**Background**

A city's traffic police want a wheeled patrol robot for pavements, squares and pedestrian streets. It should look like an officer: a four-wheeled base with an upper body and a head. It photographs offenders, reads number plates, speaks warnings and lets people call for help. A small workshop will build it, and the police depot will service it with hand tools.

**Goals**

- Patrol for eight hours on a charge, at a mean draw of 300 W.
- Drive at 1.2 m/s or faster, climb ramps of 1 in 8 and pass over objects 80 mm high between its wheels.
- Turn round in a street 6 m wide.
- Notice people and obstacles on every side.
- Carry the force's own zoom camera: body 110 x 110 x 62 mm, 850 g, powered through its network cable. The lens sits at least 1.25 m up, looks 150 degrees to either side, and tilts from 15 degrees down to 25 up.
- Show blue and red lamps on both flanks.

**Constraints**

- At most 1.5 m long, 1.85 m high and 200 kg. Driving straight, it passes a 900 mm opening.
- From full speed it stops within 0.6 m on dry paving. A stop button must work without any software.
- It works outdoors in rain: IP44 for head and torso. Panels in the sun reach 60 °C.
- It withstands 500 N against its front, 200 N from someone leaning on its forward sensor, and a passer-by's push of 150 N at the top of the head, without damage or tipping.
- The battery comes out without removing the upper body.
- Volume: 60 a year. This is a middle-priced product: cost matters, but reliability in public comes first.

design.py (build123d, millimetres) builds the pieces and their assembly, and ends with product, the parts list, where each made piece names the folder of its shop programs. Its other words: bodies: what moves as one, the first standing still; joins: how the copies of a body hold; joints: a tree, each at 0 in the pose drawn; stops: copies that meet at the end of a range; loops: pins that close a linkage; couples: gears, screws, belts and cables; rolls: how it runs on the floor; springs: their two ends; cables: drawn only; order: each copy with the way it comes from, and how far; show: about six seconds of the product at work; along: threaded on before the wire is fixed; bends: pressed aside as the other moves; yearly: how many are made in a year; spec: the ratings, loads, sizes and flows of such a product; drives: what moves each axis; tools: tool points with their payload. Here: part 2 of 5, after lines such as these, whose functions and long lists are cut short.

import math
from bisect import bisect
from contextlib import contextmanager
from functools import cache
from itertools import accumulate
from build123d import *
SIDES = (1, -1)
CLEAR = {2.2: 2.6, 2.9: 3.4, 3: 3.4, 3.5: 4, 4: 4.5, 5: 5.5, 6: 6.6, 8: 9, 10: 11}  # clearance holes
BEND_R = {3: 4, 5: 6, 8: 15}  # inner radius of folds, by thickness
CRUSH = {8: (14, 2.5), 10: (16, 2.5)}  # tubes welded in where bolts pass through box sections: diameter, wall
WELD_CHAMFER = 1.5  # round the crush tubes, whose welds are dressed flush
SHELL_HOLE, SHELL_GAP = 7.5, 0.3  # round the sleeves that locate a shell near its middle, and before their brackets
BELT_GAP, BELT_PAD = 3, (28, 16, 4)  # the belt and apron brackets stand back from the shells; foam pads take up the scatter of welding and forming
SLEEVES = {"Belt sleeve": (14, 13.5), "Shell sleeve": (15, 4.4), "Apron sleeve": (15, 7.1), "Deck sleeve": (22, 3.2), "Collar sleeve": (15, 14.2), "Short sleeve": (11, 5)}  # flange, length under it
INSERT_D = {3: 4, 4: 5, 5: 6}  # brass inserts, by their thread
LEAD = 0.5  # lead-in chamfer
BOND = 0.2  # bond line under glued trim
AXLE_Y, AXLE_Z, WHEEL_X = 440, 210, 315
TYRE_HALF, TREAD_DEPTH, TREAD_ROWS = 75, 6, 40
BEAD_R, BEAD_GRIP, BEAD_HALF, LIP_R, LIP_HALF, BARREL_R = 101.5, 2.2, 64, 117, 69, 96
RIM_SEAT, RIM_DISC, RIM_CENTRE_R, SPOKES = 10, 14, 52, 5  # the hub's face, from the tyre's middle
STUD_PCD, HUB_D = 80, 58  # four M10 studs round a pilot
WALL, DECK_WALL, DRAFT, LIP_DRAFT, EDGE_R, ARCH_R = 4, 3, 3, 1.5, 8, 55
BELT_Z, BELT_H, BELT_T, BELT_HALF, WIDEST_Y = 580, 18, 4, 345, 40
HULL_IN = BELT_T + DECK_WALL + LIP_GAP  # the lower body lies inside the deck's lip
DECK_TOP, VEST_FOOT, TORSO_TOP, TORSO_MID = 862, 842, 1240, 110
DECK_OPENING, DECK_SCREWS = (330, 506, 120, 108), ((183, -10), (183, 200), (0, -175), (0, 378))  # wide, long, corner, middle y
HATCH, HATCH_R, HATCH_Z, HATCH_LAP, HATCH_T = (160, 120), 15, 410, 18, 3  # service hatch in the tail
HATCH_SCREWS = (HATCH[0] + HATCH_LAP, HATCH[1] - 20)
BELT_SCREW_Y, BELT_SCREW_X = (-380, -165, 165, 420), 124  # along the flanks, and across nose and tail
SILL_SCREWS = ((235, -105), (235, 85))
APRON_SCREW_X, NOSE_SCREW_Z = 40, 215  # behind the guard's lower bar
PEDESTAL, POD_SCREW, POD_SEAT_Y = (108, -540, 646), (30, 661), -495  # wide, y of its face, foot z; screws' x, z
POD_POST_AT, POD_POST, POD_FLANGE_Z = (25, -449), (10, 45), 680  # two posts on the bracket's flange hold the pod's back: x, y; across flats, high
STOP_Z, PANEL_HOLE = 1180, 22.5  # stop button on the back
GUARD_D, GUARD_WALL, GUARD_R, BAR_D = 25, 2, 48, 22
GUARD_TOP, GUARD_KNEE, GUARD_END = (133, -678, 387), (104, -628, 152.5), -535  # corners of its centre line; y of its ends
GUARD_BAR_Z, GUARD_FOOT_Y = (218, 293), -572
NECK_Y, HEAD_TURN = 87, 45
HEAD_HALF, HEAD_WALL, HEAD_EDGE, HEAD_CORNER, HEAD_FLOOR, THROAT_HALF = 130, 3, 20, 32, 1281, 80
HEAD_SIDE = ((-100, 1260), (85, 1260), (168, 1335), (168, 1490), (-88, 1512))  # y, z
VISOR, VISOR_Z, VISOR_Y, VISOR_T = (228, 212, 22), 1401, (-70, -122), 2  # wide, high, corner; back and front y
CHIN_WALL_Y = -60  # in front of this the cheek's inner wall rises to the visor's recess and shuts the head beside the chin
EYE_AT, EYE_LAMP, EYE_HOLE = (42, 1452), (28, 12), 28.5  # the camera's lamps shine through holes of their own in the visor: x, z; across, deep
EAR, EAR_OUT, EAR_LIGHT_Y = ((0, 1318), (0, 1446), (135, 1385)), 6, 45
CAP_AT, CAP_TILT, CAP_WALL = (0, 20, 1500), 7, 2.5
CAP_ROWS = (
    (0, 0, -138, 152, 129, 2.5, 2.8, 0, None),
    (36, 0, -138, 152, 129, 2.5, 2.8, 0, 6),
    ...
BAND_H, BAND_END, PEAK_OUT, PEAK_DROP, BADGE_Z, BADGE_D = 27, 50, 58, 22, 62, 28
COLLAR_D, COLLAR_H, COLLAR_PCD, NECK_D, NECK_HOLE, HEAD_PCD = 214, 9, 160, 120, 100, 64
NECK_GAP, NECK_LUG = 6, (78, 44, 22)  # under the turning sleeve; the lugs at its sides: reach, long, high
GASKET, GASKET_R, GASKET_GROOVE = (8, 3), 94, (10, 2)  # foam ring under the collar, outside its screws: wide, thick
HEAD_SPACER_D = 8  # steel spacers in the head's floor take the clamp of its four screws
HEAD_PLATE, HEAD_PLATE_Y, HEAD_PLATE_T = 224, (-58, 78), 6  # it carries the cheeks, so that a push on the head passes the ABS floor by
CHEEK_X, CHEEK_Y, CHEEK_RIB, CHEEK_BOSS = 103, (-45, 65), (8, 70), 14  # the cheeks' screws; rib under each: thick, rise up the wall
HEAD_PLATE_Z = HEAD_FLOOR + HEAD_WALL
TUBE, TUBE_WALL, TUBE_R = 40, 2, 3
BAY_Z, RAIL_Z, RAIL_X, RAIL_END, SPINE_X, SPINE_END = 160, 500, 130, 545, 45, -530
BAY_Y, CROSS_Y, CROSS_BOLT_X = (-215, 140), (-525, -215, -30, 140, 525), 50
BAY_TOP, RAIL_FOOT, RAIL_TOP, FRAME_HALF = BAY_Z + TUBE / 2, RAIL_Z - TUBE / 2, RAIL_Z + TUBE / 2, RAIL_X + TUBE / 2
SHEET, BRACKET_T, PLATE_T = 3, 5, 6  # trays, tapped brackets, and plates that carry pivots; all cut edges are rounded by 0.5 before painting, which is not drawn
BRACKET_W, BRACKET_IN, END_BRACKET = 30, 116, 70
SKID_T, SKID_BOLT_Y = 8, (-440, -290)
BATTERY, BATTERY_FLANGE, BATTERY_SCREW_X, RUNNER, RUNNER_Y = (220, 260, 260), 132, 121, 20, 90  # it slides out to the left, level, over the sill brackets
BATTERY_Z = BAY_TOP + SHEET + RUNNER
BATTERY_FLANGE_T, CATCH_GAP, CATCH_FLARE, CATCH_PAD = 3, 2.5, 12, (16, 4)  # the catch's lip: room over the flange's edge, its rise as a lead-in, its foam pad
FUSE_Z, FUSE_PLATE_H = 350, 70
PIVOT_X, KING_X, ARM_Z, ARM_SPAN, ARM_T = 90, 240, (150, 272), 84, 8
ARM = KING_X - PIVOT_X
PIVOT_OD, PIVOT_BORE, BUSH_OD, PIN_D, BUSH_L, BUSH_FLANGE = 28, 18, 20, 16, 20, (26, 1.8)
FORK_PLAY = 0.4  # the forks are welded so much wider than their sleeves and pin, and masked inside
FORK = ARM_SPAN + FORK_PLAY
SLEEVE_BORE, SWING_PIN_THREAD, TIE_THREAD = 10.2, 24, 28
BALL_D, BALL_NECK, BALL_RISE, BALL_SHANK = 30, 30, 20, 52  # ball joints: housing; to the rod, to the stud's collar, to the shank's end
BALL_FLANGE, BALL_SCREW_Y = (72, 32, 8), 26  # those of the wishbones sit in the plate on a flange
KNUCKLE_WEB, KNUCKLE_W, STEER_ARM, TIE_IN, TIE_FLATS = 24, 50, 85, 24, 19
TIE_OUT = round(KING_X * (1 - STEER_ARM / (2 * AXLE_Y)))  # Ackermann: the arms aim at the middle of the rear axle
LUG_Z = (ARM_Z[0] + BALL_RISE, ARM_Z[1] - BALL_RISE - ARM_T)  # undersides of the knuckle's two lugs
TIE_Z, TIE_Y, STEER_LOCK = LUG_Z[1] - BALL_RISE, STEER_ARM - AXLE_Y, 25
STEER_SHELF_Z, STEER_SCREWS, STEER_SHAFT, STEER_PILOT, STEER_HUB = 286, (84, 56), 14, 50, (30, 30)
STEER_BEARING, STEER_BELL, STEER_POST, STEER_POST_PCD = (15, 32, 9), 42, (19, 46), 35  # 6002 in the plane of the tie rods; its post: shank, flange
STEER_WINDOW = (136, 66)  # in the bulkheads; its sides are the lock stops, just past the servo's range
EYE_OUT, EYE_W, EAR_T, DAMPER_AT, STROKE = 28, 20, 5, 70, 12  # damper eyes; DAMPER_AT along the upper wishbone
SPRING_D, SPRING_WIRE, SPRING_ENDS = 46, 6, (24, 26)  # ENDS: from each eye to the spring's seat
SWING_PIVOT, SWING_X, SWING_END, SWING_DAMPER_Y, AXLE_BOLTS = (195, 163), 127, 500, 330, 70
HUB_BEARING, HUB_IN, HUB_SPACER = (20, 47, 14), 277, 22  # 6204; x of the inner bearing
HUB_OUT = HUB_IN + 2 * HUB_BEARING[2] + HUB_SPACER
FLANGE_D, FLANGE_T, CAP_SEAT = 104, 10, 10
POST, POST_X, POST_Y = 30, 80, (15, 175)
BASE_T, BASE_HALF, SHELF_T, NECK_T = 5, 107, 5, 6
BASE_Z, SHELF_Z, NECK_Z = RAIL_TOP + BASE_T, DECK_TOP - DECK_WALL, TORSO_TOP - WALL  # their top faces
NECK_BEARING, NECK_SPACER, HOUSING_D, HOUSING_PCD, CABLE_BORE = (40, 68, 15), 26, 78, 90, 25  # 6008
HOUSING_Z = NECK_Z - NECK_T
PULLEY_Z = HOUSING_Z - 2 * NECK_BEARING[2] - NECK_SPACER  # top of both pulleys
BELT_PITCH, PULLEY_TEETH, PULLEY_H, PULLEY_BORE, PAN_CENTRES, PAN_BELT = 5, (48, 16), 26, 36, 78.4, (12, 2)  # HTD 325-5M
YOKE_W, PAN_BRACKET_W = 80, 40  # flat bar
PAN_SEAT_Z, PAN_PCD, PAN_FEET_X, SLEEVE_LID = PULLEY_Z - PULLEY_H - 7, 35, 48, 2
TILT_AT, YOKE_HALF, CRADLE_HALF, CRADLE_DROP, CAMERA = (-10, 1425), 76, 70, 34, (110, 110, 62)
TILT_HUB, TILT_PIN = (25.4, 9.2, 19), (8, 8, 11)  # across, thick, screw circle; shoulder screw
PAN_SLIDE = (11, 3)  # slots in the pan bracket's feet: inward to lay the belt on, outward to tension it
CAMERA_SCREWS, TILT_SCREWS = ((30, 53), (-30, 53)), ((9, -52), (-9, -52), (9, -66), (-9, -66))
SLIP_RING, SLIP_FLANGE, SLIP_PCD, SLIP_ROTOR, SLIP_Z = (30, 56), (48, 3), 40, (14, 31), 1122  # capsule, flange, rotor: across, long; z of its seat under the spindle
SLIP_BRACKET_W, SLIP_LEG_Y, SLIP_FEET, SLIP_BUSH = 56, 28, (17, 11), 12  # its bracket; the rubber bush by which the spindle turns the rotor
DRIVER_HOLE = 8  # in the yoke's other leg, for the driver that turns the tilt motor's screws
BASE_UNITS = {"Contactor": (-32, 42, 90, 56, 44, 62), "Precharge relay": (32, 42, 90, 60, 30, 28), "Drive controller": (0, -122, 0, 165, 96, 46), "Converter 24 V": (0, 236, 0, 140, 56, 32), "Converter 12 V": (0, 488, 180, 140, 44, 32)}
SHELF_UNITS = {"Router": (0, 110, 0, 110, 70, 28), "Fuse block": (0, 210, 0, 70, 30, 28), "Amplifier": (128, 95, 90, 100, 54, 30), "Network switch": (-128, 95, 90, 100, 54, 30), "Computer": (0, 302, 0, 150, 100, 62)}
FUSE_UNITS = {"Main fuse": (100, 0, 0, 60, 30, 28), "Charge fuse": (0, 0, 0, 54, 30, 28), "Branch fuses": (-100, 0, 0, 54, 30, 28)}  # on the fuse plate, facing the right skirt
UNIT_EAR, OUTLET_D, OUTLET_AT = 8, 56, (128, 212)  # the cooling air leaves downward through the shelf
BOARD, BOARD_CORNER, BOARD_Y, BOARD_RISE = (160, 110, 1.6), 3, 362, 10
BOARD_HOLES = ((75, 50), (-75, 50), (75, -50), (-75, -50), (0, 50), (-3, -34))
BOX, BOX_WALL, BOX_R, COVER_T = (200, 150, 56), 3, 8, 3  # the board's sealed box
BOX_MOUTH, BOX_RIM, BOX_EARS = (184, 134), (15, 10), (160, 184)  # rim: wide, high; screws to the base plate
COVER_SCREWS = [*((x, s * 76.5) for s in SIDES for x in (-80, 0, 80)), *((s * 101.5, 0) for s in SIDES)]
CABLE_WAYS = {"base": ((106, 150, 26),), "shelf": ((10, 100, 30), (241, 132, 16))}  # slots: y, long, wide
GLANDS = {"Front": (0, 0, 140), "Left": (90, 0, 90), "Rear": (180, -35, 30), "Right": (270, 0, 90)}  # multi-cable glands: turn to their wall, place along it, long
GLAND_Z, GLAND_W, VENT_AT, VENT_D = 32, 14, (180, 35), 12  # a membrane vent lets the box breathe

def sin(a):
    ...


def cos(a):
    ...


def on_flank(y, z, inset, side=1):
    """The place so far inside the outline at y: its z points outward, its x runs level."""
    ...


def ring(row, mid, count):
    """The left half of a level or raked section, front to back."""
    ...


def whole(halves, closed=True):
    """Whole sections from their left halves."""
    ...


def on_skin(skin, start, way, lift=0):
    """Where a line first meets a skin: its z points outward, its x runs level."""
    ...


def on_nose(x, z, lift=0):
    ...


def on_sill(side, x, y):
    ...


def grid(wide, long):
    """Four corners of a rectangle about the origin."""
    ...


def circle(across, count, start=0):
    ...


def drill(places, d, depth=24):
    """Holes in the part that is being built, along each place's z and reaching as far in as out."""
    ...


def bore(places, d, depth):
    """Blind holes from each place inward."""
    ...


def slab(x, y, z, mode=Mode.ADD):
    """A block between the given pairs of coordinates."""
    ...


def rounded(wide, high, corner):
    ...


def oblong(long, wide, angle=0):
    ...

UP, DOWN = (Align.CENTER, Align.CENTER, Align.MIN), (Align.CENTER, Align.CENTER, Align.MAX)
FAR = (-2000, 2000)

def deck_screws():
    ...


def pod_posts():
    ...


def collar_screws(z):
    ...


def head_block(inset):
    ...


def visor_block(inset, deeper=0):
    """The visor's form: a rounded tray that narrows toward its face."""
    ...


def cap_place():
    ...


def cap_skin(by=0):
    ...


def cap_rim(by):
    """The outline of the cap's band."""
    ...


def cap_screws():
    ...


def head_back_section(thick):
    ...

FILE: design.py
@cache
def make_left_cheek():
    with BuildPart() as cheek:
        add(head_block(0))
        add(head_block(HEAD_WALL), mode=Mode.SUBTRACT)
        split(bisect_by=Plane(cap_place()).offset(-0.2), keep=Keep.BOTTOM)
        extrude(cap_place() * cap_rim(-CAP_WALL - 6), 9, both=True, mode=Mode.SUBTRACT)
        with BuildPart(mode=Mode.PRIVATE) as ledge:  # for the cap
            add(head_block(1))
            split(bisect_by=Plane(cap_place()).offset(-4))
            split(bisect_by=Plane(cap_place()).offset(-0.2), keep=Keep.BOTTOM)
            extrude(cap_place() * cap_rim(-CAP_WALL - 4), 40, both=True, mode=Mode.SUBTRACT)
        add(ledge.part)
        with BuildPart(mode=Mode.PRIVATE) as seat:  # a recess for the visor
            extrude(visor_outline(4, 3), 45)
            slab((THROAT_HALF, THROAT_HALF + HEAD_WALL), (VISOR_Y[1], CHIN_WALL_Y), (HEAD_FLOOR, VISOR_Z - VISOR[1] / 2))
            add(head_block(0.5), mode=Mode.INTERSECT)
            split(bisect_by=Plane(cap_place()).offset(-1), keep=Keep.BOTTOM)
        add(seat.part)
        extrude(visor_outline(0.4, 0), 80, mode=Mode.SUBTRACT)
        extrude(visor_outline(-8, 10), 80, mode=Mode.SUBTRACT)
        split(bisect_by=Plane.YZ.offset(THROAT_HALF))
        with BuildPart(mode=Mode.PRIVATE) as spigot:  # meets the other cheek's in the middle, and shuts the head over the visor and the nape
            extrude(cap_place() * Pos(0, 0, -13) * cap_rim(-CAP_WALL - 0.4), 31, dir=cap_place().z_axis.direction)
            with BuildPart(mode=Mode.SUBTRACT):
                with Locations(cap_place() * Pos(0, 0, -4.5)):
                    Box(400, 400, 20, align=DOWN)
                slab(FAR, (-900, VISOR_Y[0] + 1), (0, 2000), Mode.SUBTRACT)
            with BuildPart():
                add(ledge.part)
                slab((0, THROAT_HALF + 1), (100, 900), (0, 2000), Mode.INTERSECT)
            extrude(cap_place() * cap_rim(-CAP_WALL - 8), 40, both=True, mode=Mode.SUBTRACT)
            add(Pos(0, -BOND, 0) * visor_block(-0.4, BOND), mode=Mode.SUBTRACT)
            extrude(Plane.YZ * head_back_section(HEAD_WALL + BOND), THROAT_HALF, both=True, mode=Mode.SUBTRACT)
            split(bisect_by=Plane.YZ.offset(BOND / 2))
        add(max(spigot.solids(), key=lambda solid: solid.volume))
        with BuildPart(mode=Mode.PRIVATE) as lip:  # is glued inside the head's back
            extrude(Plane.YZ.offset(THROAT_HALF - 10) * head_back_section(3 * HEAD_WALL), 12, dir=(1, 0, 0))
            extrude(Plane.YZ.offset(THROAT_HALF - 10) * head_back_section(HEAD_WALL + BOND), 10, dir=(1, 0, 0), mode=Mode.SUBTRACT)
            add(head_block(HEAD_WALL - 0.5), mode=Mode.INTERSECT)
            slab(FAR, (HEAD_PLATE_Y[1] + 2, 200), (HEAD_FLOOR + 2, HEAD_SIDE[3][1] - 35), Mode.INTERSECT)
        add(max(lip.solids(), key=lambda solid: solid.volume))
        with BuildPart():  # two ribbed bosses, which are screwed to the head plate
            foot, gusset = HEAD_SIDE[0][1] + 1, HEAD_PLATE / 2 + 1
            for y in CHEEK_Y:
                with BuildSketch(Plane.XZ.offset(-y)):
                    Polygon((THROAT_HALF + 2, foot), (HEAD_HALF, foot), (HEAD_HALF, HEAD_PLATE_Z + CHEEK_RIB[1]), (gusset, HEAD_PLATE_Z + HEAD_PLATE_T), (gusset, HEAD_PLATE_Z), (THROAT_HALF + 2, HEAD_PLATE_Z), align=None)
                extrude(amount=CHEEK_RIB[0] / 2, both=True)
                rod(CHEEK_BOSS, foot, HEAD_PLATE_Z, Pos(CHEEK_X, y))
            add(head_block(1.5), mode=Mode.INTERSECT)
        bore(cheek_screws(1), INSERT_D[5], 10)
        drill([Pos(HEAD_HALF, EAR_LIGHT_Y, EAR[2][1]) * Rot(0, 90, 0)], 10, 10)
        bore([cap_place() * cap_screws()[0]], 2.3, 14)
    return cheek.part


def cheek_screws(side):
    return [Pos(side * CHEEK_X, y, HEAD_PLATE_Z) for y in CHEEK_Y]


@cache
def make_right_cheek():
    with BuildPart() as cheek:
        add(mirror(make_left_cheek(), Plane.YZ, mode=Mode.PRIVATE))
    return cheek.part


def visor_outline(more, behind):
    return Plane.XZ.offset(-VISOR_Y[0] - behind) * Pos(0, VISOR_Z) * rounded(VISOR[0] + 2 * more, VISOR[1] + 2 * more, VISOR[2] + more)


@cache
def make_visor():
    with BuildPart() as visor:
        add(visor_block(0))
        add(visor_block(VISOR_T, 5), mode=Mode.SUBTRACT)
        drill(eyes(), EYE_HOLE)
    return visor.part


def eyes():
    return [Pos(s * EYE_AT[0], VISOR_Y[1], EYE_AT[1]) * Rot(90, 0, 0) for s in SIDES]


@cache
def make_cap():
    with BuildPart() as cap:
        add(cap_skin())
        add(cap_skin(-CAP_WALL), mode=Mode.SUBTRACT)
        split(bisect_by=Plane.XY.offset(0.2))
        with BuildSketch(on_skin(cap_skin(), (0, -400, BADGE_Z), (0, 1, 0), 1.5)):
            Circle(BADGE_D / 2)
        extrude(amount=-3.5)
        drill(cap_screws(), CLEAR[2.9], 10)
    return cap.part


@cache
def make_peak():
    """The peak, with the band that carries it round the front of the cap."""
    front, half = CAP_ROWS[0][2], CAP_ROWS[0][4]
    line = (BAND_END, 2), (front + 20, 2), (front - PEAK_OUT - 5, 2 - PEAK_DROP)
    with BuildPart() as peak:
        with BuildSketch(Plane.YZ):
            with BuildLine():
                FilletPolyline(*line, radius=300)
            trace(line_width=3)
        extrude(amount=half + 20, both=True)
        edge = whole([ring((-40, 0, front - PEAK_OUT, 130, half + 8, 2.7, 2, 0), -45, 16)])[0]
        extrude(Face(Wire([Edge.make_spline(edge, periodic=True)])), 80, dir=(0, 0, 1), mode=Mode.INTERSECT)
        with BuildPart():  # the band stands on the peak all along
            with BuildSketch(Plane.YZ):
                with BuildLine():
                    FilletPolyline(*line, radius=300)
                    Polyline(line[-1], (line[-1][0], BAND_H + 1), (BAND_END, BAND_H + 1), line[0])
                make_face()
            extrude(amount=half + 20, both=True)
            extrude(cap_rim(BOND + 2), 60, both=True, mode=Mode.INTERSECT)
        extrude(cap_rim(BOND), 60, both=True, mode=Mode.SUBTRACT)
        split(bisect_by=Plane.XZ.offset(-BAND_END))
    return peak.part


def ear_outline(inset):
    with BuildSketch() as outline:
        middle = EAR[2][1]
        Polygon(*((z - middle, y) for y, z in ((EAR[0][0], 2 * middle - EAR[1][1]), *EAR[1:])), align=None)
        fillet(outline.vertices(), 17)
        if inset:
            offset(amount=-inset)
    return outline.sketch


@cache
def make_ear_bezel():
    with BuildPart() as bezel:
        extrude(ear_outline(0), EAR_OUT, dir=(0, 0, 1))
        chamfer(bezel.faces().sort_by(Axis.Z)[-1].edges(), 3)
        extrude(ear_outline(10), EAR_OUT, dir=(0, 0, 1), mode=Mode.SUBTRACT)
    return bezel.part


@cache
def make_ear_lens():
    with BuildPart() as lens:
        extrude(ear_outline(10.3), EAR_OUT + 1, dir=(0, 0, 1))
        fillet(lens.faces().sort_by(Axis.Z)[-1].edges(), 2)
        extrude(ear_outline(13), EAR_OUT - 1, dir=(0, 0, 1), mode=Mode.SUBTRACT)
    return lens.part


# ======================================================================= Wheels, with z along the axle and outward
def tyre_section(tread):
    """The section of the tyre's carcass, or of its tread."""
    r, side = (AXLE_Z, TYRE_HALF - 2) if tread else (AXLE_Z - TREAD_DEPTH, TYRE_HALF - 6)
    with BuildSketch(Plane.XZ) as section:
        with BuildLine():
            if tread:
                Polyline(*((r - v, s * u) for s, run in ((-1, 1), (1, -1)) for v, u in ((38, side), (46, side), (46, 66), (19, 40))[::run]))
            else:
                Polyline((LIP_R + 1, -BEAD_HALF), (BEAD_R - BEAD_GRIP, -BEAD_HALF), (BEAD_R - BEAD_GRIP, BEAD_HALF), (LIP_R + 1, BEAD_HALF))
            for s in SIDES:
                if not tread:
                    ThreePointArc((LIP_R + 1, s * BEAD_HALF), (145, s * TYRE_HALF), (r - 38, s * side))
                ThreePointArc((r - 38, s * side), (r - 22, s * (side - 10)), (r - 10, s * 44))
            ThreePointArc((r - 10, -44), (r, 0), (r - 10, 44))
        make_face()
    return section.sketch


@cache
def make_tyre():
    pitch = 2 * math.pi * AXLE_Z / TREAD_ROWS
    with BuildPart() as row:  # one row of the turf tread's zigzag blocks
        with BuildSketch(Plane.YZ.offset(AXLE_Z - 50)):
            for k in range(-2, 3):
                half, long, tip = 12 if abs(k) < 2 else 17, pitch * 0.35, 5 * (-1) ** k
                with Locations((pitch / 4 * (-1) ** k, 28 * k + (half - 12) * k / 2)):
                    Polygon(*((s * long + (-tip if v else tip), s * v * half) for s in SIDES for v in (-1, 0, 1)), align=None)
        extrude(amount=55)
        revolve(Rot(0, 0, 180) * tyre_section(True), Axis.Z, mode=Mode.INTERSECT)
    with BuildPart() as tyre:
        revolve(tyre_section(False), Axis.Z)
        with BuildSketch(Plane.XZ):
            with Locations((148, 0)):  # the air space
                RectangleRounded(72, 2 * BEAD_HALF, 34)
            with Locations((BEAD_R + 10, 0)):
                Rectangle(40, 2 * BEAD_HALF - 24)
        revolve(axis=Axis.Z, mode=Mode.SUBTRACT)
        add([row.part.rotate(Axis.Z, 360 * k / TREAD_ROWS, transform=True) for k in range(TREAD_ROWS)])
    return tyre.part


@cache
def make_rim():
    face = RIM_SEAT + RIM_DISC
    with BuildPart() as rim:
        with BuildSketch(Plane.XZ):
            half = [(BEAD_R, BEAD_HALF), (LIP_R, BEAD_HALF), (LIP_R, LIP_HALF - 1), (LIP_R - 3, LIP_HALF), (BARREL_R + 8, LIP_HALF - 1), (BARREL_R, BEAD_HALF - 6)]
            Polygon(*half, (BARREL_R - 2, 38), (BARREL_R - 9, 34), (BARREL_R - 9, 24), (BARREL_R, 14), *((r, -z) for r, z in half[::-1]), align=None)
            with Locations((HUB_D / 2 + 0.1, RIM_SEAT)):
                Rectangle(RIM_CENTRE_R - HUB_D / 2, RIM_DISC, align=Align.MIN)
        revolve(axis=Axis.Z)
        with BuildPart(mode=Mode.PRIVATE) as spokes:
            with BuildSketch(Plane.XY.offset(RIM_SEAT)):
                with PolarLocations(0, SPOKES, 20):
                    for s in SIDES:
                        Polygon((46, s * 4), (90, s * 17), (88, s * 24), (45, s * 12), align=None)
            extrude(amount=30, dir=(0, 0, 1))
            with BuildSketch(Plane.XZ):
                Polygon((RIM_CENTRE_R - 3, RIM_SEAT + 2), (BARREL_R - 3, 24), (BARREL_R - 3, 36), (RIM_CENTRE_R - 3, face - 1), align=None)
            revolve(axis=Axis.Z, mode=Mode.INTERSECT)
        add(spokes.part)
        drill([(x, y, face) for x, y in circle(STUD_PCD, 4, 45)], CLEAR[10], 40)
        with Locations(Rot(0, 0, 56) * Pos(BARREL_R, 0, 46) * Rot(0, -55, 0)):  # the tyre's valve
            Cylinder(4, 26, align=UP)
    return rim.part


# ======================================================================= Guard
def guard_corners():
    """The corners of the hoop's centre line, from the left foot over the top to the right one."""
    left = [Vector(GUARD_KNEE[0], GUARD_END, GUARD_KNEE[2]), Vector(GUARD_KNEE), Vector(GUARD_TOP)]
    return [*left, *(Vector(-p.X, p.Y, p.Z) for p in left[::-1])]


def guard_bars():
    """Where each crossbar meets the hoop's left leg, and the way that leg runs."""
    foot, knee, top = guard_corners()[:3]
    return [*((knee + (top - knee) * ((z - knee.Z) / (top.Z - knee.Z)), (top - knee).normalized()) for z in GUARD_BAR_Z), (Vector(foot.X, GUARD_FOOT_Y, foot.Z), Vector(0, 1, 0))]


@cache
def make_guard_hoop():
    with BuildPart() as hoop:
        with BuildLine() as path:
            FilletPolyline(*guard_corners(), radius=GUARD_R)
        with BuildSketch(Plane(guard_corners()[0], z_dir=(0, -1, 0))):
            Circle(GUARD_D / 2)
            Circle(GUARD_D / 2 - GUARD_WALL, mode=Mode.SUBTRACT)
        sweep(path=path.wire())
    return hoop.part


def notched_tube(d, wall, span, notch):
    """A tube along x whose ends are notched to sit between two upright tubes, span apart."""
    with BuildPart() as tube:
        with BuildSketch(Plane.YZ):
            Circle(d / 2)
            Circle(d / 2 - wall, mode=Mode.SUBTRACT)
        extrude(amount=notch_length(d, span, notch) / 2, both=True)
        drill([(s * span / 2, 0) for s in SIDES], notch, 2 * d)
    return tube.part


def guard_span(k):
    at, way = guard_bars()[k]
    return round(2 * (at.X - abs(way.X) * BAR_D / 2) - 0.1, 1)


def notch_length(d, span, notch):
    return round(span - 2 * math.sqrt(notch**2 - (d - 2) ** 2) / 2)


@cache
def make_guard_bar(k):
    return notched_tube(BAR_D, GUARD_WALL, guard_span(k), GUARD_D)


# ======================================================================= Ways of building
def box_tube(length, holes=(), size=TUBE):
    """Square tube along x about its middle; holes: (x, diameter, "y" or "z") go through both walls, the upright ones with weld chamfers."""
    with BuildPart() as tube:
        with BuildSketch(Plane.YZ):
            RectangleRounded(size, size, TUBE_R)
            RectangleRounded(size - 2 * TUBE_WALL, size - 2 * TUBE_WALL, TUBE_R - TUBE_WALL, mode=Mode.SUBTRACT)
        extrude(amount=length / 2, both=True)
        for x, d, way in holes:
            drill([Pos(x, 0, 0) * Rot(90 * (way == "y"), 0, 0)], d, 2 * size)
            if way == "z":
                with Locations(Pos(x, 0, size / 2), Pos(x, 0, -size / 2) * Rot(180, 0, 0)):
                    Cone(d / 2, d / 2 + WELD_CHAMFER, WELD_CHAMFER, align=DOWN, mode=Mode.SUBTRACT)
    return tube.part


def turned(profile):
    """A round piece about z from its half section of (radius, z) corners."""
    with BuildPart() as piece:
        with BuildSketch(Plane.XZ):
            Polygon(*profile, align=None)
        revolve(axis=Axis.Z)
    return piece.part


def sleeve_profile(outside, inside, length, lead=LEAD):
    r, b = outside / 2, inside / 2
    return [(b + lead, 0), (r - lead, 0), (r, lead), (r, length - lead), (r - lead, length), (b + lead, length), (b, length - lead), (b, lead)]


def folded(points, thick, plane=Plane.XZ):
    """The section of a folded sheet from the corners of its middle line."""
    with BuildSketch(plane) as section:
        with BuildLine():
            FilletPolyline(*points, radius=BEND_R[thick] + thick / 2)
        trace(line_width=thick)
    return section.sketch


def outline(points, radius):
    """A flat outline with rounded corners; a corner may give a radius of its own."""
    with BuildSketch() as sketch:
        Polygon(*(p[:2] for p in points), align=None)
        for p in points:
            if r := (p[2] if len(p) > 2 else radius):
                fillet(sketch.vertices().sort_by_distance((*p[:2], 0))[0], r)
    return sketch.sketch


def both_sides(half):
    """A whole outline from the corners on its +x side."""
    return [*half, *((-p[0], *p[1:]) for p in half[::-1])]


Z = (0, 0, 1)
ACROSS, ALONG = Rot(0, 90, 0), Rot(-90, 0, 0)  # turn z to +x, and to +y


# ======================================================================= Frame
SPINE_L, SPINE_MID = BAY_Y[0] - TUBE / 2 - SPINE_END, (BAY_Y[0] - TUBE / 2 + SPINE_END) / 2
BAY_MID = sum(BAY_Y) / 2


@cache
def make_spine_rail():
    return box_tube(SPINE_L, [(y - SPINE_MID, CRUSH[8][0] + 0.2, "z") for y in SKID_BOLT_Y])


@cache
def make_bay_rail():
    return box_tube(BAY_Y[1] - BAY_Y[0] - TUBE)


@cache
def make_frame_post():
    """The four posts and the two cross members of the battery bay."""
    return box_tube(RAIL_FOOT - BAY_TOP)


@cache
def make_top_rail():
    return box_tube(2 * RAIL_END)


@cache
def make_cross_member():
    return box_tube(2 * RAIL_X - TUBE, [(s * CROSS_BOLT_X, CRUSH[8][0] + 0.2, "z") for s in SIDES])


@cache
def make_crush_tube(size):
    d, wall = CRUSH[size]
    with BuildPart() as tube:
        with BuildSketch(Plane.YZ):
            Circle(d / 2)
            Circle(d / 2 - wall, mode=Mode.SUBTRACT)
        extrude(amount=TUBE / 2, both=True)
    return tube.part


@cache
def make_bulkhead():
    """Carries the wishbones' pivots; x across, y up from the floor."""
    rail, ear, (low, high) = SPINE_X + TUBE / 2, PIVOT_X + 16, ARM_Z
    half = [(rail, BAY_TOP, 0), (rail, low - 16, 2), (ear, low - 16, 15), (ear, low + 18), (84, low + 48), (84, high - 48), (ear, high - 18), (ear, high + 18), (84, high + 58), (84, RAIL_FOOT - 90), (116, RAIL_FOOT - 50), (116, RAIL_FOOT - 13, 8), (FRAME_HALF - 4, RAIL_FOOT - 13, 4), (FRAME_HALF - 4, RAIL_FOOT, 2)]
    with BuildPart() as plate:
        extrude(outline(both_sides(half), 10), PLATE_T, dir=Z)
        extrude(Pos(0, TIE_Z + 10) * rounded(*STEER_WINDOW, 12), PLATE_T, dir=Z, mode=Mode.SUBTRACT)
        extrude(Pos(0, RAIL_FOOT - 90) * rounded(110, 120, 25), PLATE_T, dir=Z, mode=Mode.SUBTRACT)
        drill([(s * PIVOT_X, z) for s in SIDES for z in ARM_Z], 10.5)
    return plate.part


@cache
def make_steering_shelf():
    with BuildPart() as shelf:
        extrude(rounded(STEER_SCREWS[0] + 24, FORK, 2), PLATE_T, dir=Z)
        drill([(0, 0)], STEER_PILOT + 0.3)
        drill(grid(*STEER_SCREWS), 6)
    return shelf.part


@cache
def make_steering_foot():
    """Lies on the spine rails; it is welded on one mandrel with the shelf."""
    with BuildPart() as foot:
        extrude(rounded(2 * SPINE_X - 28, FORK - 20, 4), PLATE_T, dir=Z)
        drill([(0, 0)], STEER_POST[0] + 1)
        drill(circle(STEER_POST_PCD, 4, 45), 5)
    return foot.part


@cache
def make_swing_packer():
    """Sets the swing lug out, so that the pivot tube stands clear of its arm's weld."""
    with BuildPart() as packer:
        extrude(rounded(TUBE - 8, 96, 3), PLATE_T, dir=Z)
    return packer.part


@cache
def make_damper_lug():
    """Stands on y = -EYE_OUT, with its hole at the origin."""
    with BuildPart() as lug:
        extrude(outline(both_sides([(17, -EYE_OUT, 1), (13, 14, 12)]), 0), EAR_T, dir=Z)
        drill([(0, 0)], 8.5)
    return lug.part


@cache
def make_swing_lug():
    """x runs back from the pivot, y up."""
    front = BAY_Y[1] - TUBE / 2 - SWING_PIVOT[0]
    with BuildPart() as lug:
        extrude(outline([(front + 8, -18), (18, -18, 16), (18, 18, 16), (front + 34, 68), (front + 8, 68)], 4), PLATE_T, dir=Z)
        drill([(0, 0)], 10.5)
    return lug.part


@cache
def make_battery_tray():
    with BuildPart() as tray:
        extrude(rounded(2 * RAIL_X, BAY_Y[1] - BAY_Y[0] - TUBE - 4, 4), SHEET, dir=Z)
    return tray.part


@cache
def make_battery_runner():
    with BuildPart() as runner:
        Box(2 * BATTERY_FLANGE, RUNNER, RUNNER)
        drill([(BATTERY_SCREW_X, 0)], 6, 2 * RUNNER)
    return runner.part


def catch_lip():
    """The underside of the catch's lip over the edge of the pack's flange; its x runs up the lead-in."""
    return Pos(-BATTERY_FLANGE, 0, BATTERY_Z + BATTERY_FLANGE_T + CATCH_GAP - BAY_TOP) * Rot(0, -CATCH_FLARE, 0)


@cache
def make_battery_catch():
    """Stands on the right bay rail; the pack's flange slides under its flared lip and wedges against the pad."""
    knee, tip = ((catch_lip() * Pos(along, 0, SHEET / 2)).position for along in (-7, CATCH_PAD[0] + 2))
    with BuildPart() as catch:
        extrude(folded([(knee.X, 0), (knee.X, knee.Z), (tip.X, tip.Z)], SHEET), RUNNER_Y, both=True)
    return catch.part


@cache
def make_catch_pad():
    wide, thick = CATCH_PAD
    with BuildPart() as pad:
        slab((-2, wide - 2), (5 - RUNNER_Y, RUNNER_Y - 5), (-thick, 0))
    return pad.part


@cache
def make_fuse_plate():
    with BuildPart() as plate:
        extrude(rounded(BAY_Y[1] - BAY_Y[0], FUSE_PLATE_H, 4), BRACKET_T, dir=Z)
        drill([spot for row in FUSE_UNITS.values() for spot in unit_screws(row)], 4)
    return plate.part


def angle_bracket(foot, rise, wide, holes, tap, lean=0):
    """A foot that lies on z = 0 toward -x, and a tab whose outer face passes through (0, rise), leaning outward."""
    t, up = BRACKET_T, Vector(sin(lean), cos(lean))
    hole = Vector(-t / 2 * cos(lean), rise + t / 2 * sin(lean))
    with BuildPart() as bracket:
        extrude(folded([(-foot, t / 2), hole - up * ((hole.Y - t / 2) / up.Y), hole + up * 10], t), wide / 2, both=True)
        drill([Pos(0, y, rise) * Rot(0, 90 + lean, 0) for y in holes], tap)
    return bracket.part


def belt_reach(k):
    at = on_flank(BELT_SCREW_Y[k], BELT_Z, HULL_IN + WALL + BELT_GAP)
    return round((at.position.X - BRACKET_IN) / at.z_axis.direction.X)


@cache
def make_belt_bracket(k):
    return angle_bracket(belt_reach(k) - 4, BELT_Z - RAIL_TOP, BRACKET_W, [0], 5)


@cache
def make_end_bracket():
    return angle_bracket(END_BRACKET, BELT_Z - RAIL_TOP, BRACKET_W, [0], 5)


def nose_seat():
    """The place behind the nose's apron, and its lean."""
    at = on_nose(0, NOSE_SCREW_Z, -WALL - BELT_GAP)
    return at.position, round(math.degrees(math.asin(-at.z_axis.direction.Z)), 1)


@cache
def make_nose_bracket():
    at, lean = nose_seat()
    return angle_bracket(48, at.Z - BAY_TOP, 2 * APRON_SCREW_X + BRACKET_W, [s * APRON_SCREW_X for s in SIDES], 5, lean)


def sill_seat():
    return (on_sill(1, *SILL_SCREWS[0]) * Pos(0, 0, -WALL - SHELL_GAP)).position


@cache
def make_sill_bracket():
    """Its leg is welded to the bay rail's side at x = 0; its arm lies on the skirt's sill."""
    seat, t = sill_seat() - Vector(FRAME_HALF, 0, 0), BRACKET_T
    out = Vector(cos(DRAFT), sin(DRAFT))
    hole = Vector(seat.X - t / 2 * out.Y, seat.Z + t / 2 * out.X)
    with BuildPart() as bracket:
        extrude(folded([(t / 2, BAY_Z - 10), hole - out * ((hole.X - t / 2) / out.X), hole + out * 14], t), BRACKET_W / 2, both=True)
        drill([Pos(seat.X, 0, seat.Z) * Rot(0, -DRAFT, 0)], 5)
    return bracket.part

@cache
def make_lidar_bracket():
    """Its web's front face is x = 0 and its foot points to +x. The flange for the posts is forked round the lidar's leads.
    It is bolted on, since the steering motor goes in and out under it."""
    t, top, back, front = BRACKET_T, POD_FLANGE_Z - RAIL_TOP, POD_SEAT_Y - POD_POST_AT[1], POD_SEAT_Y - CROSS_Y[0]
    foot, head = CROSS_BOLT_X + 14, POD_SCREW[0] + 9
    with BuildPart() as bracket:
        extrude(folded([(front + 14, t / 2), (-t / 2, t / 2), (-t / 2, top - t / 2), (back - 11, top - t / 2)], t), foot, both=True)
        extrude(Plane.YZ * outline(both_sides([(foot, -1), (foot, 20), (head, top - 40), (head, top + 1)]), 0), 100, both=True, mode=Mode.INTERSECT)
        drill([(front, s * CROSS_BOLT_X) for s in SIDES], CLEAR[8])
        extrude(Pos(back - 11, 0, top) * rounded(64, 26, 8), 2 * t, both=True, mode=Mode.SUBTRACT)
        drill([Pos(0, s * POD_SCREW[0], POD_SCREW[1] - RAIL_TOP) * ACROSS for s in SIDES], 5)
        drill([(back, x, top) for x, _ in pod_posts()], 5)
    return bracket.part


@cache
def make_skid_plate():
    wide, narrow, front, back = GUARD_KNEE[0] + 10, SPINE_X + TUBE / 2 - 3, GUARD_FOOT_Y - 6, SKID_BOLT_Y[1] + 20
    with BuildPart() as plate:
        extrude(outline(both_sides([(wide, front), (wide, GUARD_END + 8), (narrow, GUARD_END + 40), (narrow, back)]), 8), SKID_T, dir=Z)
        drill([(s * SPINE_X, y) for s in SIDES for y in SKID_BOLT_Y], CLEAR[8])
    return plate.part


# ======================================================================= Suspension and steering
SWING_FORK = FRAME_HALF + PLATE_T  # the lugs' inner faces
SWING_SPAN = 2 * SWING_FORK - FORK_PLAY


@cache
def make_pivot_tube(span):
    """Its two bush seats are reamed after welding."""
    r, seat, b, long = PIVOT_OD / 2, BUSH_OD / 2, PIVOT_BORE / 2, span - 4
    end = [(b, BUSH_L + 2), (seat - 0.15, BUSH_L + 1.5), (seat - 0.15, BUSH_L + 1), (seat, BUSH_L + 1), (seat, LEAD), (seat + LEAD, 0), (r - LEAD, 0), (r, LEAD)]
    return turned([*end, *((x, long - z) for x, z in end[::-1])])


@cache
def make_pivot_bush():
    d, t = BUSH_FLANGE
    r, b = BUSH_OD / 2 + 0.04, PIN_D / 2 + 0.08  # pressed in, its bore closes to 0.08 of play
    return turned([(b + LEAD, t), (d / 2, t), (d / 2, 0), (r, 0), (r, LEAD - BUSH_L), (r - LEAD, -BUSH_L), (b, -BUSH_L), (b, t - LEAD)])


@cache
def make_pivot_sleeve():
    return turned(sleeve_profile(PIN_D, SLEEVE_BORE, ARM_SPAN))


@cache
def make_swing_pin():
    r = PIN_D / 2
    with BuildPart() as pin:
        add(turned([(0, 0), (r - LEAD, 0), (r, LEAD), (r, SWING_SPAN - LEAD), (r - LEAD, SWING_SPAN), (0, SWING_SPAN)]))
        tapped([Rot(180, 0, 0), Pos(0, 0, SWING_SPAN)], 10, 8.5, SWING_PIN_THREAD)
    return pin.part


def tapped(places, d, core, depth):
    """Blind tapped holes with the drill's point."""
    tip = depth + 6 + core / 2 / math.tan(math.radians(70))
    with Locations(*places):
        add(turned([(0, 0), (d / 2, 0), (d / 2, -depth), (core / 2, -depth), (core / 2, -depth - 6), (0, -tip)]), mode=Mode.SUBTRACT)


@cache
def make_wishbone_plate():
    """x runs out from the pivot."""
    root = PIVOT_OD / 2
    half = [(root, ARM_SPAN / 2 - 8, 1), (ARM + BALL_D / 2 + ARM_T, BALL_FLANGE[0] / 2 + 3, 24)]
    with BuildPart() as plate:
        extrude(outline([*half, *((x, -y, r) for x, y, r in half[::-1])], 0), ARM_T / 2, both=True)
        drill([(root + 21, 0)], 22)
        drill([(ARM, 0)], BALL_D + 0.3)
        drill([(ARM, s * BALL_SCREW_Y) for s in SIDES], CLEAR[8])
    return plate.part


def knuckle(side):
    """A folded C about the kingpin, with the steering arm on its upper lug; heights from the floor."""
    t, (low, high), web = ARM_T, LUG_Z, KNUCKLE_WEB + ARM_T / 2
    tie, half = TIE_OUT - KING_X, KNUCKLE_W / 2
    with BuildPart() as piece:
        extrude(folded([(side * x, z) for x, z in ((-60, low + t / 2), (web, low + t / 2), (web, high + t / 2), (-60, high + t / 2))], t), STEER_ARM + 30, both=True)
        with BuildPart(mode=Mode.INTERSECT):
            lower = [(50, -half, 0), (-16, -half, 14), (-16, half, 14), (50, half, 0)]
            upper = [(50, -half, 0), (-16, -half, 14), (tie - 17, STEER_ARM + 16, 14), (tie + 14, STEER_ARM + 16, 12), (4, half, 6), (50, half, 0)]
            for corners, z in ((lower, low - 1), (upper, AXLE_Z)):
                extrude(Pos(0, 0, z) * outline([(side * x, y, r) for x, y, r in corners], 0), 50 if z == AXLE_Z else AXLE_Z - z, dir=Z)
        drill([(0, 0, low), (0, 0, high), (side * tie, STEER_ARM, high)], 10.2)
        drill([Pos(side * web, 0, AXLE_Z) * ACROSS], HUB_BEARING[0] + 0.2)
    return piece.part


@cache
def make_left_knuckle():
    return knuckle(1)


@cache
def make_right_knuckle():
    return knuckle(-1)


STUB_ZERO = KING_X + KNUCKLE_WEB + ARM_T  # the stub axle's collar bears here
STUB_THREAD, STUB_LAND = (HUB_OUT - STUB_ZERO + 2, HUB_OUT - STUB_ZERO + 26), 3  # a plain land centres the washer


@cache
def make_stub_axle():
    r, collar, (start, end) = HUB_BEARING[0] / 2, HUB_IN - STUB_ZERO, STUB_THREAD
    seat = r - 0.005  # h6, so that the hub pulls off
    return turned([(0, -ARM_T - 4), (r - LEAD, -ARM_T - 4), (r, LEAD - ARM_T - 4), (r, 0), (13.5, 0), (13.5, collar), (seat, collar), (seat, start - STUB_LAND - LEAD), (r - LEAD, start - STUB_LAND), (8, start - STUB_LAND), (8, start), (6.5, start), (6.5, start + 4), (8, start + 4), (8, end - 1.5), (6.5, end), (0, end)])


HUB_FACE = WHEEL_X + RIM_SEAT - HUB_IN
CIRCLIP = (49.5, 1.85)  # groove for DIN 472 47 x 1.75


@cache
def make_hub():
    r, b, top = HUB_D / 2, HUB_BEARING[1] / 2 - 0.01, HUB_OUT - HUB_IN  # bore N7
    end, groove = top + CAP_SEAT, CIRCLIP[0] / 2
    with BuildPart() as hub:
        add(turned([(20.5, -3), (r - LEAD, -3), (r, LEAD - 3), (r, HUB_FACE - FLANGE_T), (FLANGE_D / 2, HUB_FACE - FLANGE_T), (FLANGE_D / 2, HUB_FACE), (r, HUB_FACE), (r, end - 1), (r - 1, end),
                    (b + LEAD, end), (b, end - LEAD), (b, top + CIRCLIP[1]), (groove, top + CIRCLIP[1]), (groove, top), (b, top), (b, 0), (20.5, 0)]))
        drill([(x, y, HUB_FACE - 5) for x, y in circle(STUD_PCD, 4, 45)], 10)
    return hub.part


@cache
def make_spacer(outside, inside, length):
    return turned(sleeve_profile(outside, inside, length, 0.3))


def make_hub_outer_spacer():
    return make_spacer(HUB_BEARING[1] - 0.1, HUB_BEARING[1] - 5, HUB_SPACER)


def make_hub_inner_spacer():
    """Its belly centres it in the outer spacer, so that the stub axle finds its bore."""
    b, neck, belly = HUB_BEARING[0] / 2 + 0.1, HUB_BEARING[0] / 2 + 3, HUB_BEARING[1] / 2 - 3
    end = [(b, 1), (b + 1, 0), (neck - 0.3, 0), (neck, 0.3), (neck, 3), (belly - LEAD, 3), (belly, 3 + LEAD)]
    return turned([*end, *((r, HUB_SPACER - z) for r, z in end[::-1])])


def make_neck_outer_spacer():
    return make_spacer(NECK_BEARING[1] - 0.1, NECK_BEARING[1] - 6, NECK_SPACER)


def make_neck_inner_spacer():
    return make_spacer(NECK_BEARING[0] + 6, NECK_BEARING[0] + 0.1, NECK_SPACER)


TIE_L = TIE_OUT - TIE_IN - 2 * BALL_NECK


@cache
def make_tie_rod():
    """Hexagon bar with a right-hand thread at z = 0 and a left-hand one at its outer end."""
    with BuildPart() as rod:
        hexagon(TIE_FLATS, 0, TIE_L)
        tapped([Rot(180, 0, 0), Pos(0, 0, TIE_L)], 12, 10.2, TIE_THREAD)
    return rod.part


@cache
def make_steering_arm():
    with BuildPart() as arm:
        extrude(outline(both_sides([(25, -25, 22), (21, STEER_ARM - 38, 15), (TIE_IN + 16, STEER_ARM - 14), (TIE_IN + 16, STEER_ARM + 16)]), 10), ARM_T, dir=Z)
        drill([(0, 0)], STEER_HUB[0] + 0.2)
        drill([(s * TIE_IN, STEER_ARM) for s in SIDES], 10.2)
    return arm.part


KEYWAY, SET_SCREW_Z = (5, STEER_SHAFT / 2 + 2.3), 20  # DIN 6885 key 5 x 5
STEER_BEARING_Z = TIE_Z - STEER_BEARING[2] / 2
BELL_RIM, BELL_ROOF = STEER_BEARING_Z - LUG_Z[1] - ARM_T, -14  # from the arm's top


@cache
def make_steering_hub():
    """Its bell stands on a bearing that takes the tie rods' pull, so that the gearbox's shaft carries torque alone."""
    r, b, long, bell = STEER_HUB[0] / 2, STEER_SHAFT / 2, STEER_HUB[1], STEER_BELL / 2
    seat, shoulder = STEER_BEARING[1] / 2 - 0.01, BELL_RIM + STEER_BEARING[2]  # bore N7
    with BuildPart() as hub:
        add(turned([(b, BELL_ROOF), (seat - 3, BELL_ROOF), (seat - 3, shoulder), (seat, shoulder), (seat, BELL_RIM + LEAD), (seat + LEAD, BELL_RIM), (bell - LEAD, BELL_RIM), (bell, BELL_RIM + LEAD),
                    (bell, -ARM_T), (r, -ARM_T), (r, long - LEAD), (r - LEAD, long), (b + LEAD, long), (b, long - LEAD)]))
        slab((0, KEYWAY[1]), (-KEYWAY[0] / 2, KEYWAY[0] / 2), (BELL_ROOF, long), Mode.SUBTRACT)
        bore([Pos(-r - 1, 0, SET_SCREW_Z) * Rot(0, -90, 0)], 6, r)
    return hub.part


@cache
def make_steering_post():
    """Its flange bears on the foot's underside at z = 0. It centres itself in the bearing before its screws are tightened."""
    (shank, flange), seat, shoulder = (d / 2 for d in STEER_POST), STEER_BEARING[0] / 2 - 0.005, STEER_BEARING_Z - BAY_TOP  # h6
    top = shoulder + STEER_BEARING[2] + 1
    with BuildPart() as post:
        add(turned([(0, -PLATE_T), (flange - LEAD, -PLATE_T), (flange, LEAD - PLATE_T), (flange, 0), (shank, 0), (shank, shoulder), (seat, shoulder), (seat, top - 1), (seat - 1, top), (0, top)]))
        drill(circle(STEER_POST_PCD, 4, 45), CLEAR[5])
    return post.part


SWING_L, SWING_MID = SWING_END - SWING_PIVOT[0] + 25, (SWING_END + SWING_PIVOT[0] - 25) / 2


@cache
def make_swing_arm():
    return box_tube(SWING_L, [(SWING_PIVOT[0] - SWING_MID, PIVOT_OD + 0.2, "y"), *((AXLE_Y + s * AXLE_BOLTS / 2 - SWING_MID, CRUSH[10][0] + 0.2, "z") for s in SIDES)])


@cache
def make_swing_brace():
    return box_tube(2 * SWING_X - TUBE)


# The two ends of the front and the rear damper on the left side: on the frame, and on the arm
DAMPERS = {
    "Front": (Vector(RAIL_X, -AXLE_Y, RAIL_FOOT - EYE_OUT), Vector(PIVOT_X + DAMPER_AT, -AXLE_Y, ARM_Z[1] + ARM_T / 2 + EYE_OUT)),
    "Rear": (Vector(SWING_X, SWING_DAMPER_Y, RAIL_FOOT - EYE_OUT), Vector(SWING_X, SWING_DAMPER_Y, SWING_PIVOT[1] + TUBE / 2 + EYE_OUT)),
}
SPRING_COILS, SPRING_LOAD = {"Front": 7, "Rear": 11}, {"Front": 600, "Rear": 400}  # active coils; newtons that carry the robot at mid stroke


def damper_length(end):
    return (DAMPERS[end][0] - DAMPERS[end][1]).length


def spring_length(end):
    return damper_length(end) - sum(SPRING_ENDS)


@cache
def make_spring(end):
    with BuildPart() as spring:
        Cylinder(SPRING_D / 2, spring_length(end), align=UP)
        Cylinder(SPRING_D / 2 - SPRING_WIRE, spring_length(end), align=UP, mode=Mode.SUBTRACT)
    return spring.part


# ======================================================================= Mast and neck
POSTS = [(s * POST_X, y) for s in SIDES for y in POST_Y]
BASE_BOLTS = [(s * CROSS_BOLT_X, y) for s in SIDES for y in CROSS_Y[1:]]
PAN_Y = NECK_Y + PAN_CENTRES


def unit_screws(row):
    x, y, turn, long = row[:4]
    return [(x + s * (long / 2 + UNIT_EAR) * cos(turn), y + s * (long / 2 + UNIT_EAR) * sin(turn)) for s in SIDES]


@cache
def make_mast_post():
    return box_tube(HOUSING_Z - BASE_Z, size=POST)


@cache
def make_base_plate():
    front, back = CROSS_Y[1] - TUBE / 2, CROSS_Y[-1] + TUBE / 2
    with BuildPart() as plate:
        extrude(Pos(0, (front + back) / 2) * rounded(2 * BASE_HALF, back - front, 8), -BASE_T)
        drill(BASE_BOLTS, CLEAR[8])
        drill([spot for row in BASE_UNITS.values() for spot in unit_screws(row)], 4)
        drill([(x, BOARD_Y + y) for x, y in grid(*BOX_EARS)], 5)
        for y, long, wide in CABLE_WAYS["base"]:
            extrude(Pos(0, y) * oblong(long, wide), -BASE_T, mode=Mode.SUBTRACT)
    return plate.part


@cache
def make_shelf():
    (side, front), (_, back), (_, nose), (_, tail) = DECK_SCREWS
    with BuildPart() as shelf:
        extrude(outline(both_sides([(45, nose - 16), (140, nose + 45), (side + 15, front - 35), (side + 15, back + 35), (150, tail - 32), (40, tail + 16)]), 25), -SHELF_T, dir=Z)  # past the deck's opening all round
        with BuildSketch(), Locations(*POSTS):
            RectangleRounded(POST + 0.4, POST + 0.4, TUBE_R)
        extrude(amount=-SHELF_T, mode=Mode.SUBTRACT)
        drill([at.position - Vector(0, 0, DECK_TOP) for at in deck_screws()], 5)
        drill([spot for row in SHELF_UNITS.values() for spot in unit_screws(row)], 4)
        drill([(s * OUTLET_AT[0], OUTLET_AT[1]) for s in SIDES], OUTLET_D)
        for y, long, wide in CABLE_WAYS["shelf"]:
            extrude(Pos(0, y) * oblong(long, wide), -SHELF_T, mode=Mode.SUBTRACT)
    return shelf.part


@cache
def make_neck_plate():
    with BuildPart() as plate:
        extrude(Pos(0, sum(POST_Y) / 2) * rounded(2 * POST_X + POST + 10, POST_Y[1] - POST_Y[0] + POST + 10, 10), -NECK_T)
        drill([(0, NECK_Y)], NECK_BEARING[0] + 14)  # its rim holds the outer ring down and carries the V-ring's lip
        drill([*collar_screws(0), *((x, NECK_Y + y) for x, y in circle(HOUSING_PCD, 4, 45)), *((s * x, y) for s in SIDES for x, y in ((PAN_FEET_X, PAN_Y), SLIP_FEET))], 5)
    return plate.part


@cache
def make_neck_housing():
    r, b, deep = HOUSING_D / 2, NECK_BEARING[1] / 2, HOUSING_Z - PULLEY_Z
    with BuildPart() as housing:
        add(turned([(b + LEAD, 0), (HOUSING_PCD / 2 + 7, 0), (HOUSING_PCD / 2 + 7, -8), (r, -8), (r, LEAD - deep - 3), (r - LEAD, -deep - 3), (b - 3, -deep - 3), (b - 3, -deep), (b, -deep), (b, -LEAD)]))
        drill([(x, y, -4) for x, y in circle(HOUSING_PCD, 4, 45)], CLEAR[5], 8)
    return housing.part


SPINDLE_THREAD = (PULLEY_Z - PULLEY_H - 13 - HOUSING_Z, PULLEY_Z - PULLEY_H + 1 - HOUSING_Z)  # M35 x 1.5, for a KMK 7 nut
SPINDLE_TOP = HEAD_FLOOR - SLEEVE_LID - HOUSING_Z


@cache
def make_spindle():
    b, seat, (end, start), step = CABLE_BORE / 2, NECK_BEARING[0] / 2 + 0.004, SPINDLE_THREAD, PULLEY_Z + 1 - HOUSING_Z
    r, flange = PULLEY_BORE / 2 - 0.02, HEAD_PCD / 2 + 8
    with BuildPart() as spindle:
        add(turned([(b + 1, SPINDLE_TOP), (flange, SPINDLE_TOP), (flange, SPINDLE_TOP - 10), (23, SPINDLE_TOP - 10), (23, 0), (seat, 0), (seat, step + LEAD), (seat - LEAD, step), (r, step), (r, start), (16.3, start), (16.3, start - 3),
                    (17.5, start - 3), (17.5, end + 1.2), (16.3, end), (b + 1, end), (b, end + 1), (b, SPINDLE_TOP - 1)]))
        drill([(x, y, SPINDLE_TOP - 5) for x, y in circle(HEAD_PCD, 4, 45)], 5, 10)
    return spindle.part


PAN_BRACKET_LINE = both_sides([(PAN_FEET_X + 12, -SHEET / 2), (34, -SHEET / 2), (34, PAN_SEAT_Z - HOUSING_Z + SHEET / 2)])
PAN_SLOTS = [(s * PAN_FEET_X, (PAN_SLIDE[0] - PAN_SLIDE[1]) / 2) for s in SIDES]


@cache
def make_pan_bracket():
    """Hangs under the neck plate at z = 0; the motor's face bears on its underside."""
    drop = PAN_SEAT_Z - HOUSING_Z
    with BuildPart() as bracket:
        extrude(folded(PAN_BRACKET_LINE, SHEET), PAN_BRACKET_W / 2, both=True)
        drill([(0, 0, drop)], 22.5)
        drill([(x, y, drop) for x, y in circle(PAN_PCD + 4, 4, 45)], CLEAR[3])
        with BuildSketch(), Locations(*PAN_SLOTS):
            SlotCenterToCenter(sum(PAN_SLIDE), CLEAR[5], rotation=90)
        extrude(amount=-SHEET, mode=Mode.SUBTRACT)
    return bracket.part


@cache
def make_neck_collar():
    """Its upstand keeps water from the neck hole, and a gasket in its underside seals it to the torso's roof."""
    r, well = COLLAR_D / 2, NECK_D / 2 - 10
    with BuildPart() as collar:
        add(turned([(well - 8, 0), (r, 0), (r, 3), (r - 8, COLLAR_H), (well, COLLAR_H), (well, 24), (well - 8, 24)]))
        with BuildSketch(Plane.XZ), Locations((GASKET_R, 0)):
            Rectangle(*GASKET_GROOVE, align=(Align.CENTER, Align.MIN))
        revolve(axis=Axis.Z, mode=Mode.SUBTRACT)
        drill(circle(COLLAR_PCD, 4), SHELL_HOLE, 30)
    return collar.part


@cache
def make_neck_gasket():
    wide, thick = GASKET
    return turned([(GASKET_R - wide / 2, 0), (GASKET_R + wide / 2, 0), (GASKET_R + wide / 2, thick), (GASKET_R - wide / 2, thick)])


@cache
def make_slip_ring_bracket():
    """Hangs under the neck plate at z = 0, and reaches back under the spindle."""
    seat, t = SLIP_Z - HOUSING_Z, SHEET
    with BuildPart() as bracket:
        extrude(folded([(SLIP_FEET[1] - 13, -t / 2), (SLIP_LEG_Y, -t / 2), (SLIP_LEG_Y, seat - t / 2), (NECK_Y + SLIP_BRACKET_W / 2, seat - t / 2)], t, Plane.YZ), SLIP_BRACKET_W / 2, both=True)
        drill([(s * SLIP_FEET[0], SLIP_FEET[1]) for s in SIDES], CLEAR[5])
        drill([(0, NECK_Y - COLLAR_PCD / 2)], 8)  # for the tip of the collar's front screw
        drill([(0, NECK_Y, seat)], SLIP_RING[0] + 0.5)
        drill([(x, NECK_Y + y, seat) for x, y in circle(SLIP_PCD, 3, 90)], 3)
    return bracket.part


@cache
def make_neck_sleeve():
    """The rain skirt, which turns with the head."""
    r, low = NECK_D / 2, TORSO_TOP + COLLAR_H + NECK_GAP - HEAD_FLOOR
    with BuildPart() as sleeve:
        add(turned([(15, 0), (r, 0), (r, low), (r - 3, low), (r - 3, -SLEEVE_LID), (15, -SLEEVE_LID)]))
        reach, long, high = NECK_LUG
        with BuildPart():  # the lugs that fill the throat, hollow from above
            extrude(rounded(2 * reach, long, 5), high, dir=BELOW)
            extrude(rounded(2 * reach - 6, long - 6, 2), high - 3, dir=BELOW, mode=Mode.SUBTRACT)
            drill([(0, 0)], NECK_D - 2, 3 * high)
            drill([(s * (reach - 10), 0, -high) for s in SIDES], 4)
        drill(circle(HEAD_PCD, 4, 45), HEAD_SPACER_D + 0.2)
    return sleeve.part


@cache
def make_head_plate():
    """About the pan axis, with its underside at z = 0."""
    with BuildPart() as plate:
        extrude(Pos(0, sum(HEAD_PLATE_Y) / 2) * rounded(HEAD_PLATE, HEAD_PLATE_Y[1] - HEAD_PLATE_Y[0], 8), HEAD_PLATE_T, dir=Z)
        drill([(0, 0)], 30)
        drill([*circle(HEAD_PCD, 4, 45), *((s * CHEEK_X, y) for s in SIDES for y in CHEEK_Y)], CLEAR[5])
    return plate.part


YOKE_Z = HEAD_PLATE_Z + HEAD_PLATE_T
YOKE_LINE = both_sides([(YOKE_HALF - SHEET / 2, TILT_AT[1] + 24), (YOKE_HALF - SHEET / 2, YOKE_Z + SHEET / 2)])


@cache
def make_yoke():
    """The head's frame, about the pan axis."""
    y, z = TILT_AT
    with BuildPart() as yoke:
        extrude(folded(YOKE_LINE, SHEET), YOKE_W / 2, both=True)
        drill([(0, 0, YOKE_Z)], 30)
        drill([(u, v, YOKE_Z) for u, v in circle(HEAD_PCD, 4, 45)], CLEAR[5])
        drill([Pos(s * YOKE_HALF, y, z) * ACROSS for s in SIDES], 10)
        drill([Pos(-YOKE_HALF, y + u, z + v) * ACROSS for u, v in TILT_SCREWS], CLEAR[3])
        drill([Pos(YOKE_HALF, y + u, z + v) * ACROSS for u, v in TILT_SCREWS], DRIVER_HOLE)
    return yoke.part


@cache
def make_cradle():
    """About the tilt axis: one ear is screwed to the motor's hub, the other carries the pivot pin."""
    t = SHEET
    with BuildPart() as cradle:
        extrude(folded(both_sides([(CRADLE_HALF - t / 2, 14), (CRADLE_HALF - t / 2, -CRADLE_DROP - t / 2)]), t), 70, both=True)
        ear = outline([(-22, -60, 0), (64, -60, 0), (64, 8 - CRADLE_DROP, 4), (8, 14, 10), (-14, 14, 10), (-22, 8 - CRADLE_DROP, 4)], 0)
        extrude(Plane.YZ * ear, CRADLE_HALF, both=True, mode=Mode.INTERSECT)
        drill([Pos(s * CRADLE_HALF, 0, 0) * ACROSS for s in SIDES], 6.3)
        drill([Pos(-CRADLE_HALF, y, z) * ACROSS for y, z in circle(TILT_HUB[2], 3)], CLEAR[3])
        drill([(x, y, -CRADLE_DROP) for x, y in CAMERA_SCREWS], 3)
        drill([(x, y - TILT_AT[0], -CRADLE_DROP) for x, y in circle(HEAD_PCD, 4, 45)], 11)  # ways for the driver
    return cradle.part


# ======================================================================= Control box and hatch
def on_box(turn, along):
    """A place on the outside of the box, at the cables' height."""
    return Rot(0, 0, turn) * Pos(along, -BOX[turn % 180 == 0] / 2, GLAND_Z) * Rot(90, 0, 0)


def box_rim():
    return rounded(BOX_MOUTH[0] + 2 * BOX_RIM[0], BOX_MOUTH[1] + 2 * BOX_RIM[0], BOX_R)


@cache
def make_board_box():
    """Sealed by its paint. No screw passes its floor or walls: the inserts sit in blind holes, and the ears lie outside."""
    (wide, long, high), t = BOX, BOX_WALL
    with BuildPart() as box:
        extrude(rounded(wide, long, BOX_R), high, dir=Z)
        extrude(Pos(0, 0, high) * box_rim(), BOX_RIM[1], dir=BELOW)
        for s in SIDES:
            extrude(Pos(s * BOX_EARS[0] / 2, 0) * rounded(18, BOX_EARS[1] + 16, 6), SLEEVES["Short sleeve"][1], dir=Z)
        extrude(Pos(0, 0, t) * rounded(wide - 2 * t, long - 2 * t, BOX_R - t), high - BOX_RIM[1] - t, dir=Z, mode=Mode.SUBTRACT)
        extrude(Pos(0, 0, high) * rounded(*BOX_MOUTH, BOX_R - t), BOX_RIM[1], dir=BELOW, mode=Mode.SUBTRACT)
        for x, y in BOARD_HOLES:
            rod(9, t, BOARD_RISE, Pos(x, y))
        bore([(x, y, BOARD_RISE) for x, y in BOARD_HOLES], INSERT_D[3], 6.5)
        bore([(x, y, high) for x, y in COVER_SCREWS], INSERT_D[4], 6.5)
        drill(grid(*BOX_EARS), SHELL_HOLE)
        for turn, along, slot in GLANDS.values():
            extrude(on_box(turn, along) * oblong(slot, GLAND_W), t + 1, both=True, mode=Mode.SUBTRACT)
        drill([on_box(*VENT_AT)], VENT_D + BOND, 3 * t)
    return box.part


@cache
def make_board_cover():
    with BuildPart() as cover:
        extrude(box_rim(), COVER_T, dir=Z)
        drill(COVER_SCREWS, CLEAR[4])
    return cover.part


@cache
def make_board():
    with BuildPart() as board:
        extrude(rounded(*BOARD[:2], BOARD_CORNER), BOARD[2], dir=Z)
        drill(BOARD_HOLES, 3.2)
    return board.part


HATCH_UNITS = (38, 24)  # main switch and charge socket: the first is each side of the middle; their holes are PANEL_HOLE


@cache
def make_hatch():
    with BuildPart() as hatch:
        extrude(rounded(HATCH[0] + 2 * HATCH_LAP, HATCH[1] + 2 * HATCH_LAP, 20), HATCH_T, dir=Z)
        drill(grid(*HATCH_SCREWS), CLEAR[4])
        drill([(s * HATCH_UNITS[0], 0) for s in SIDES], PANEL_HOLE)
    return hatch.part
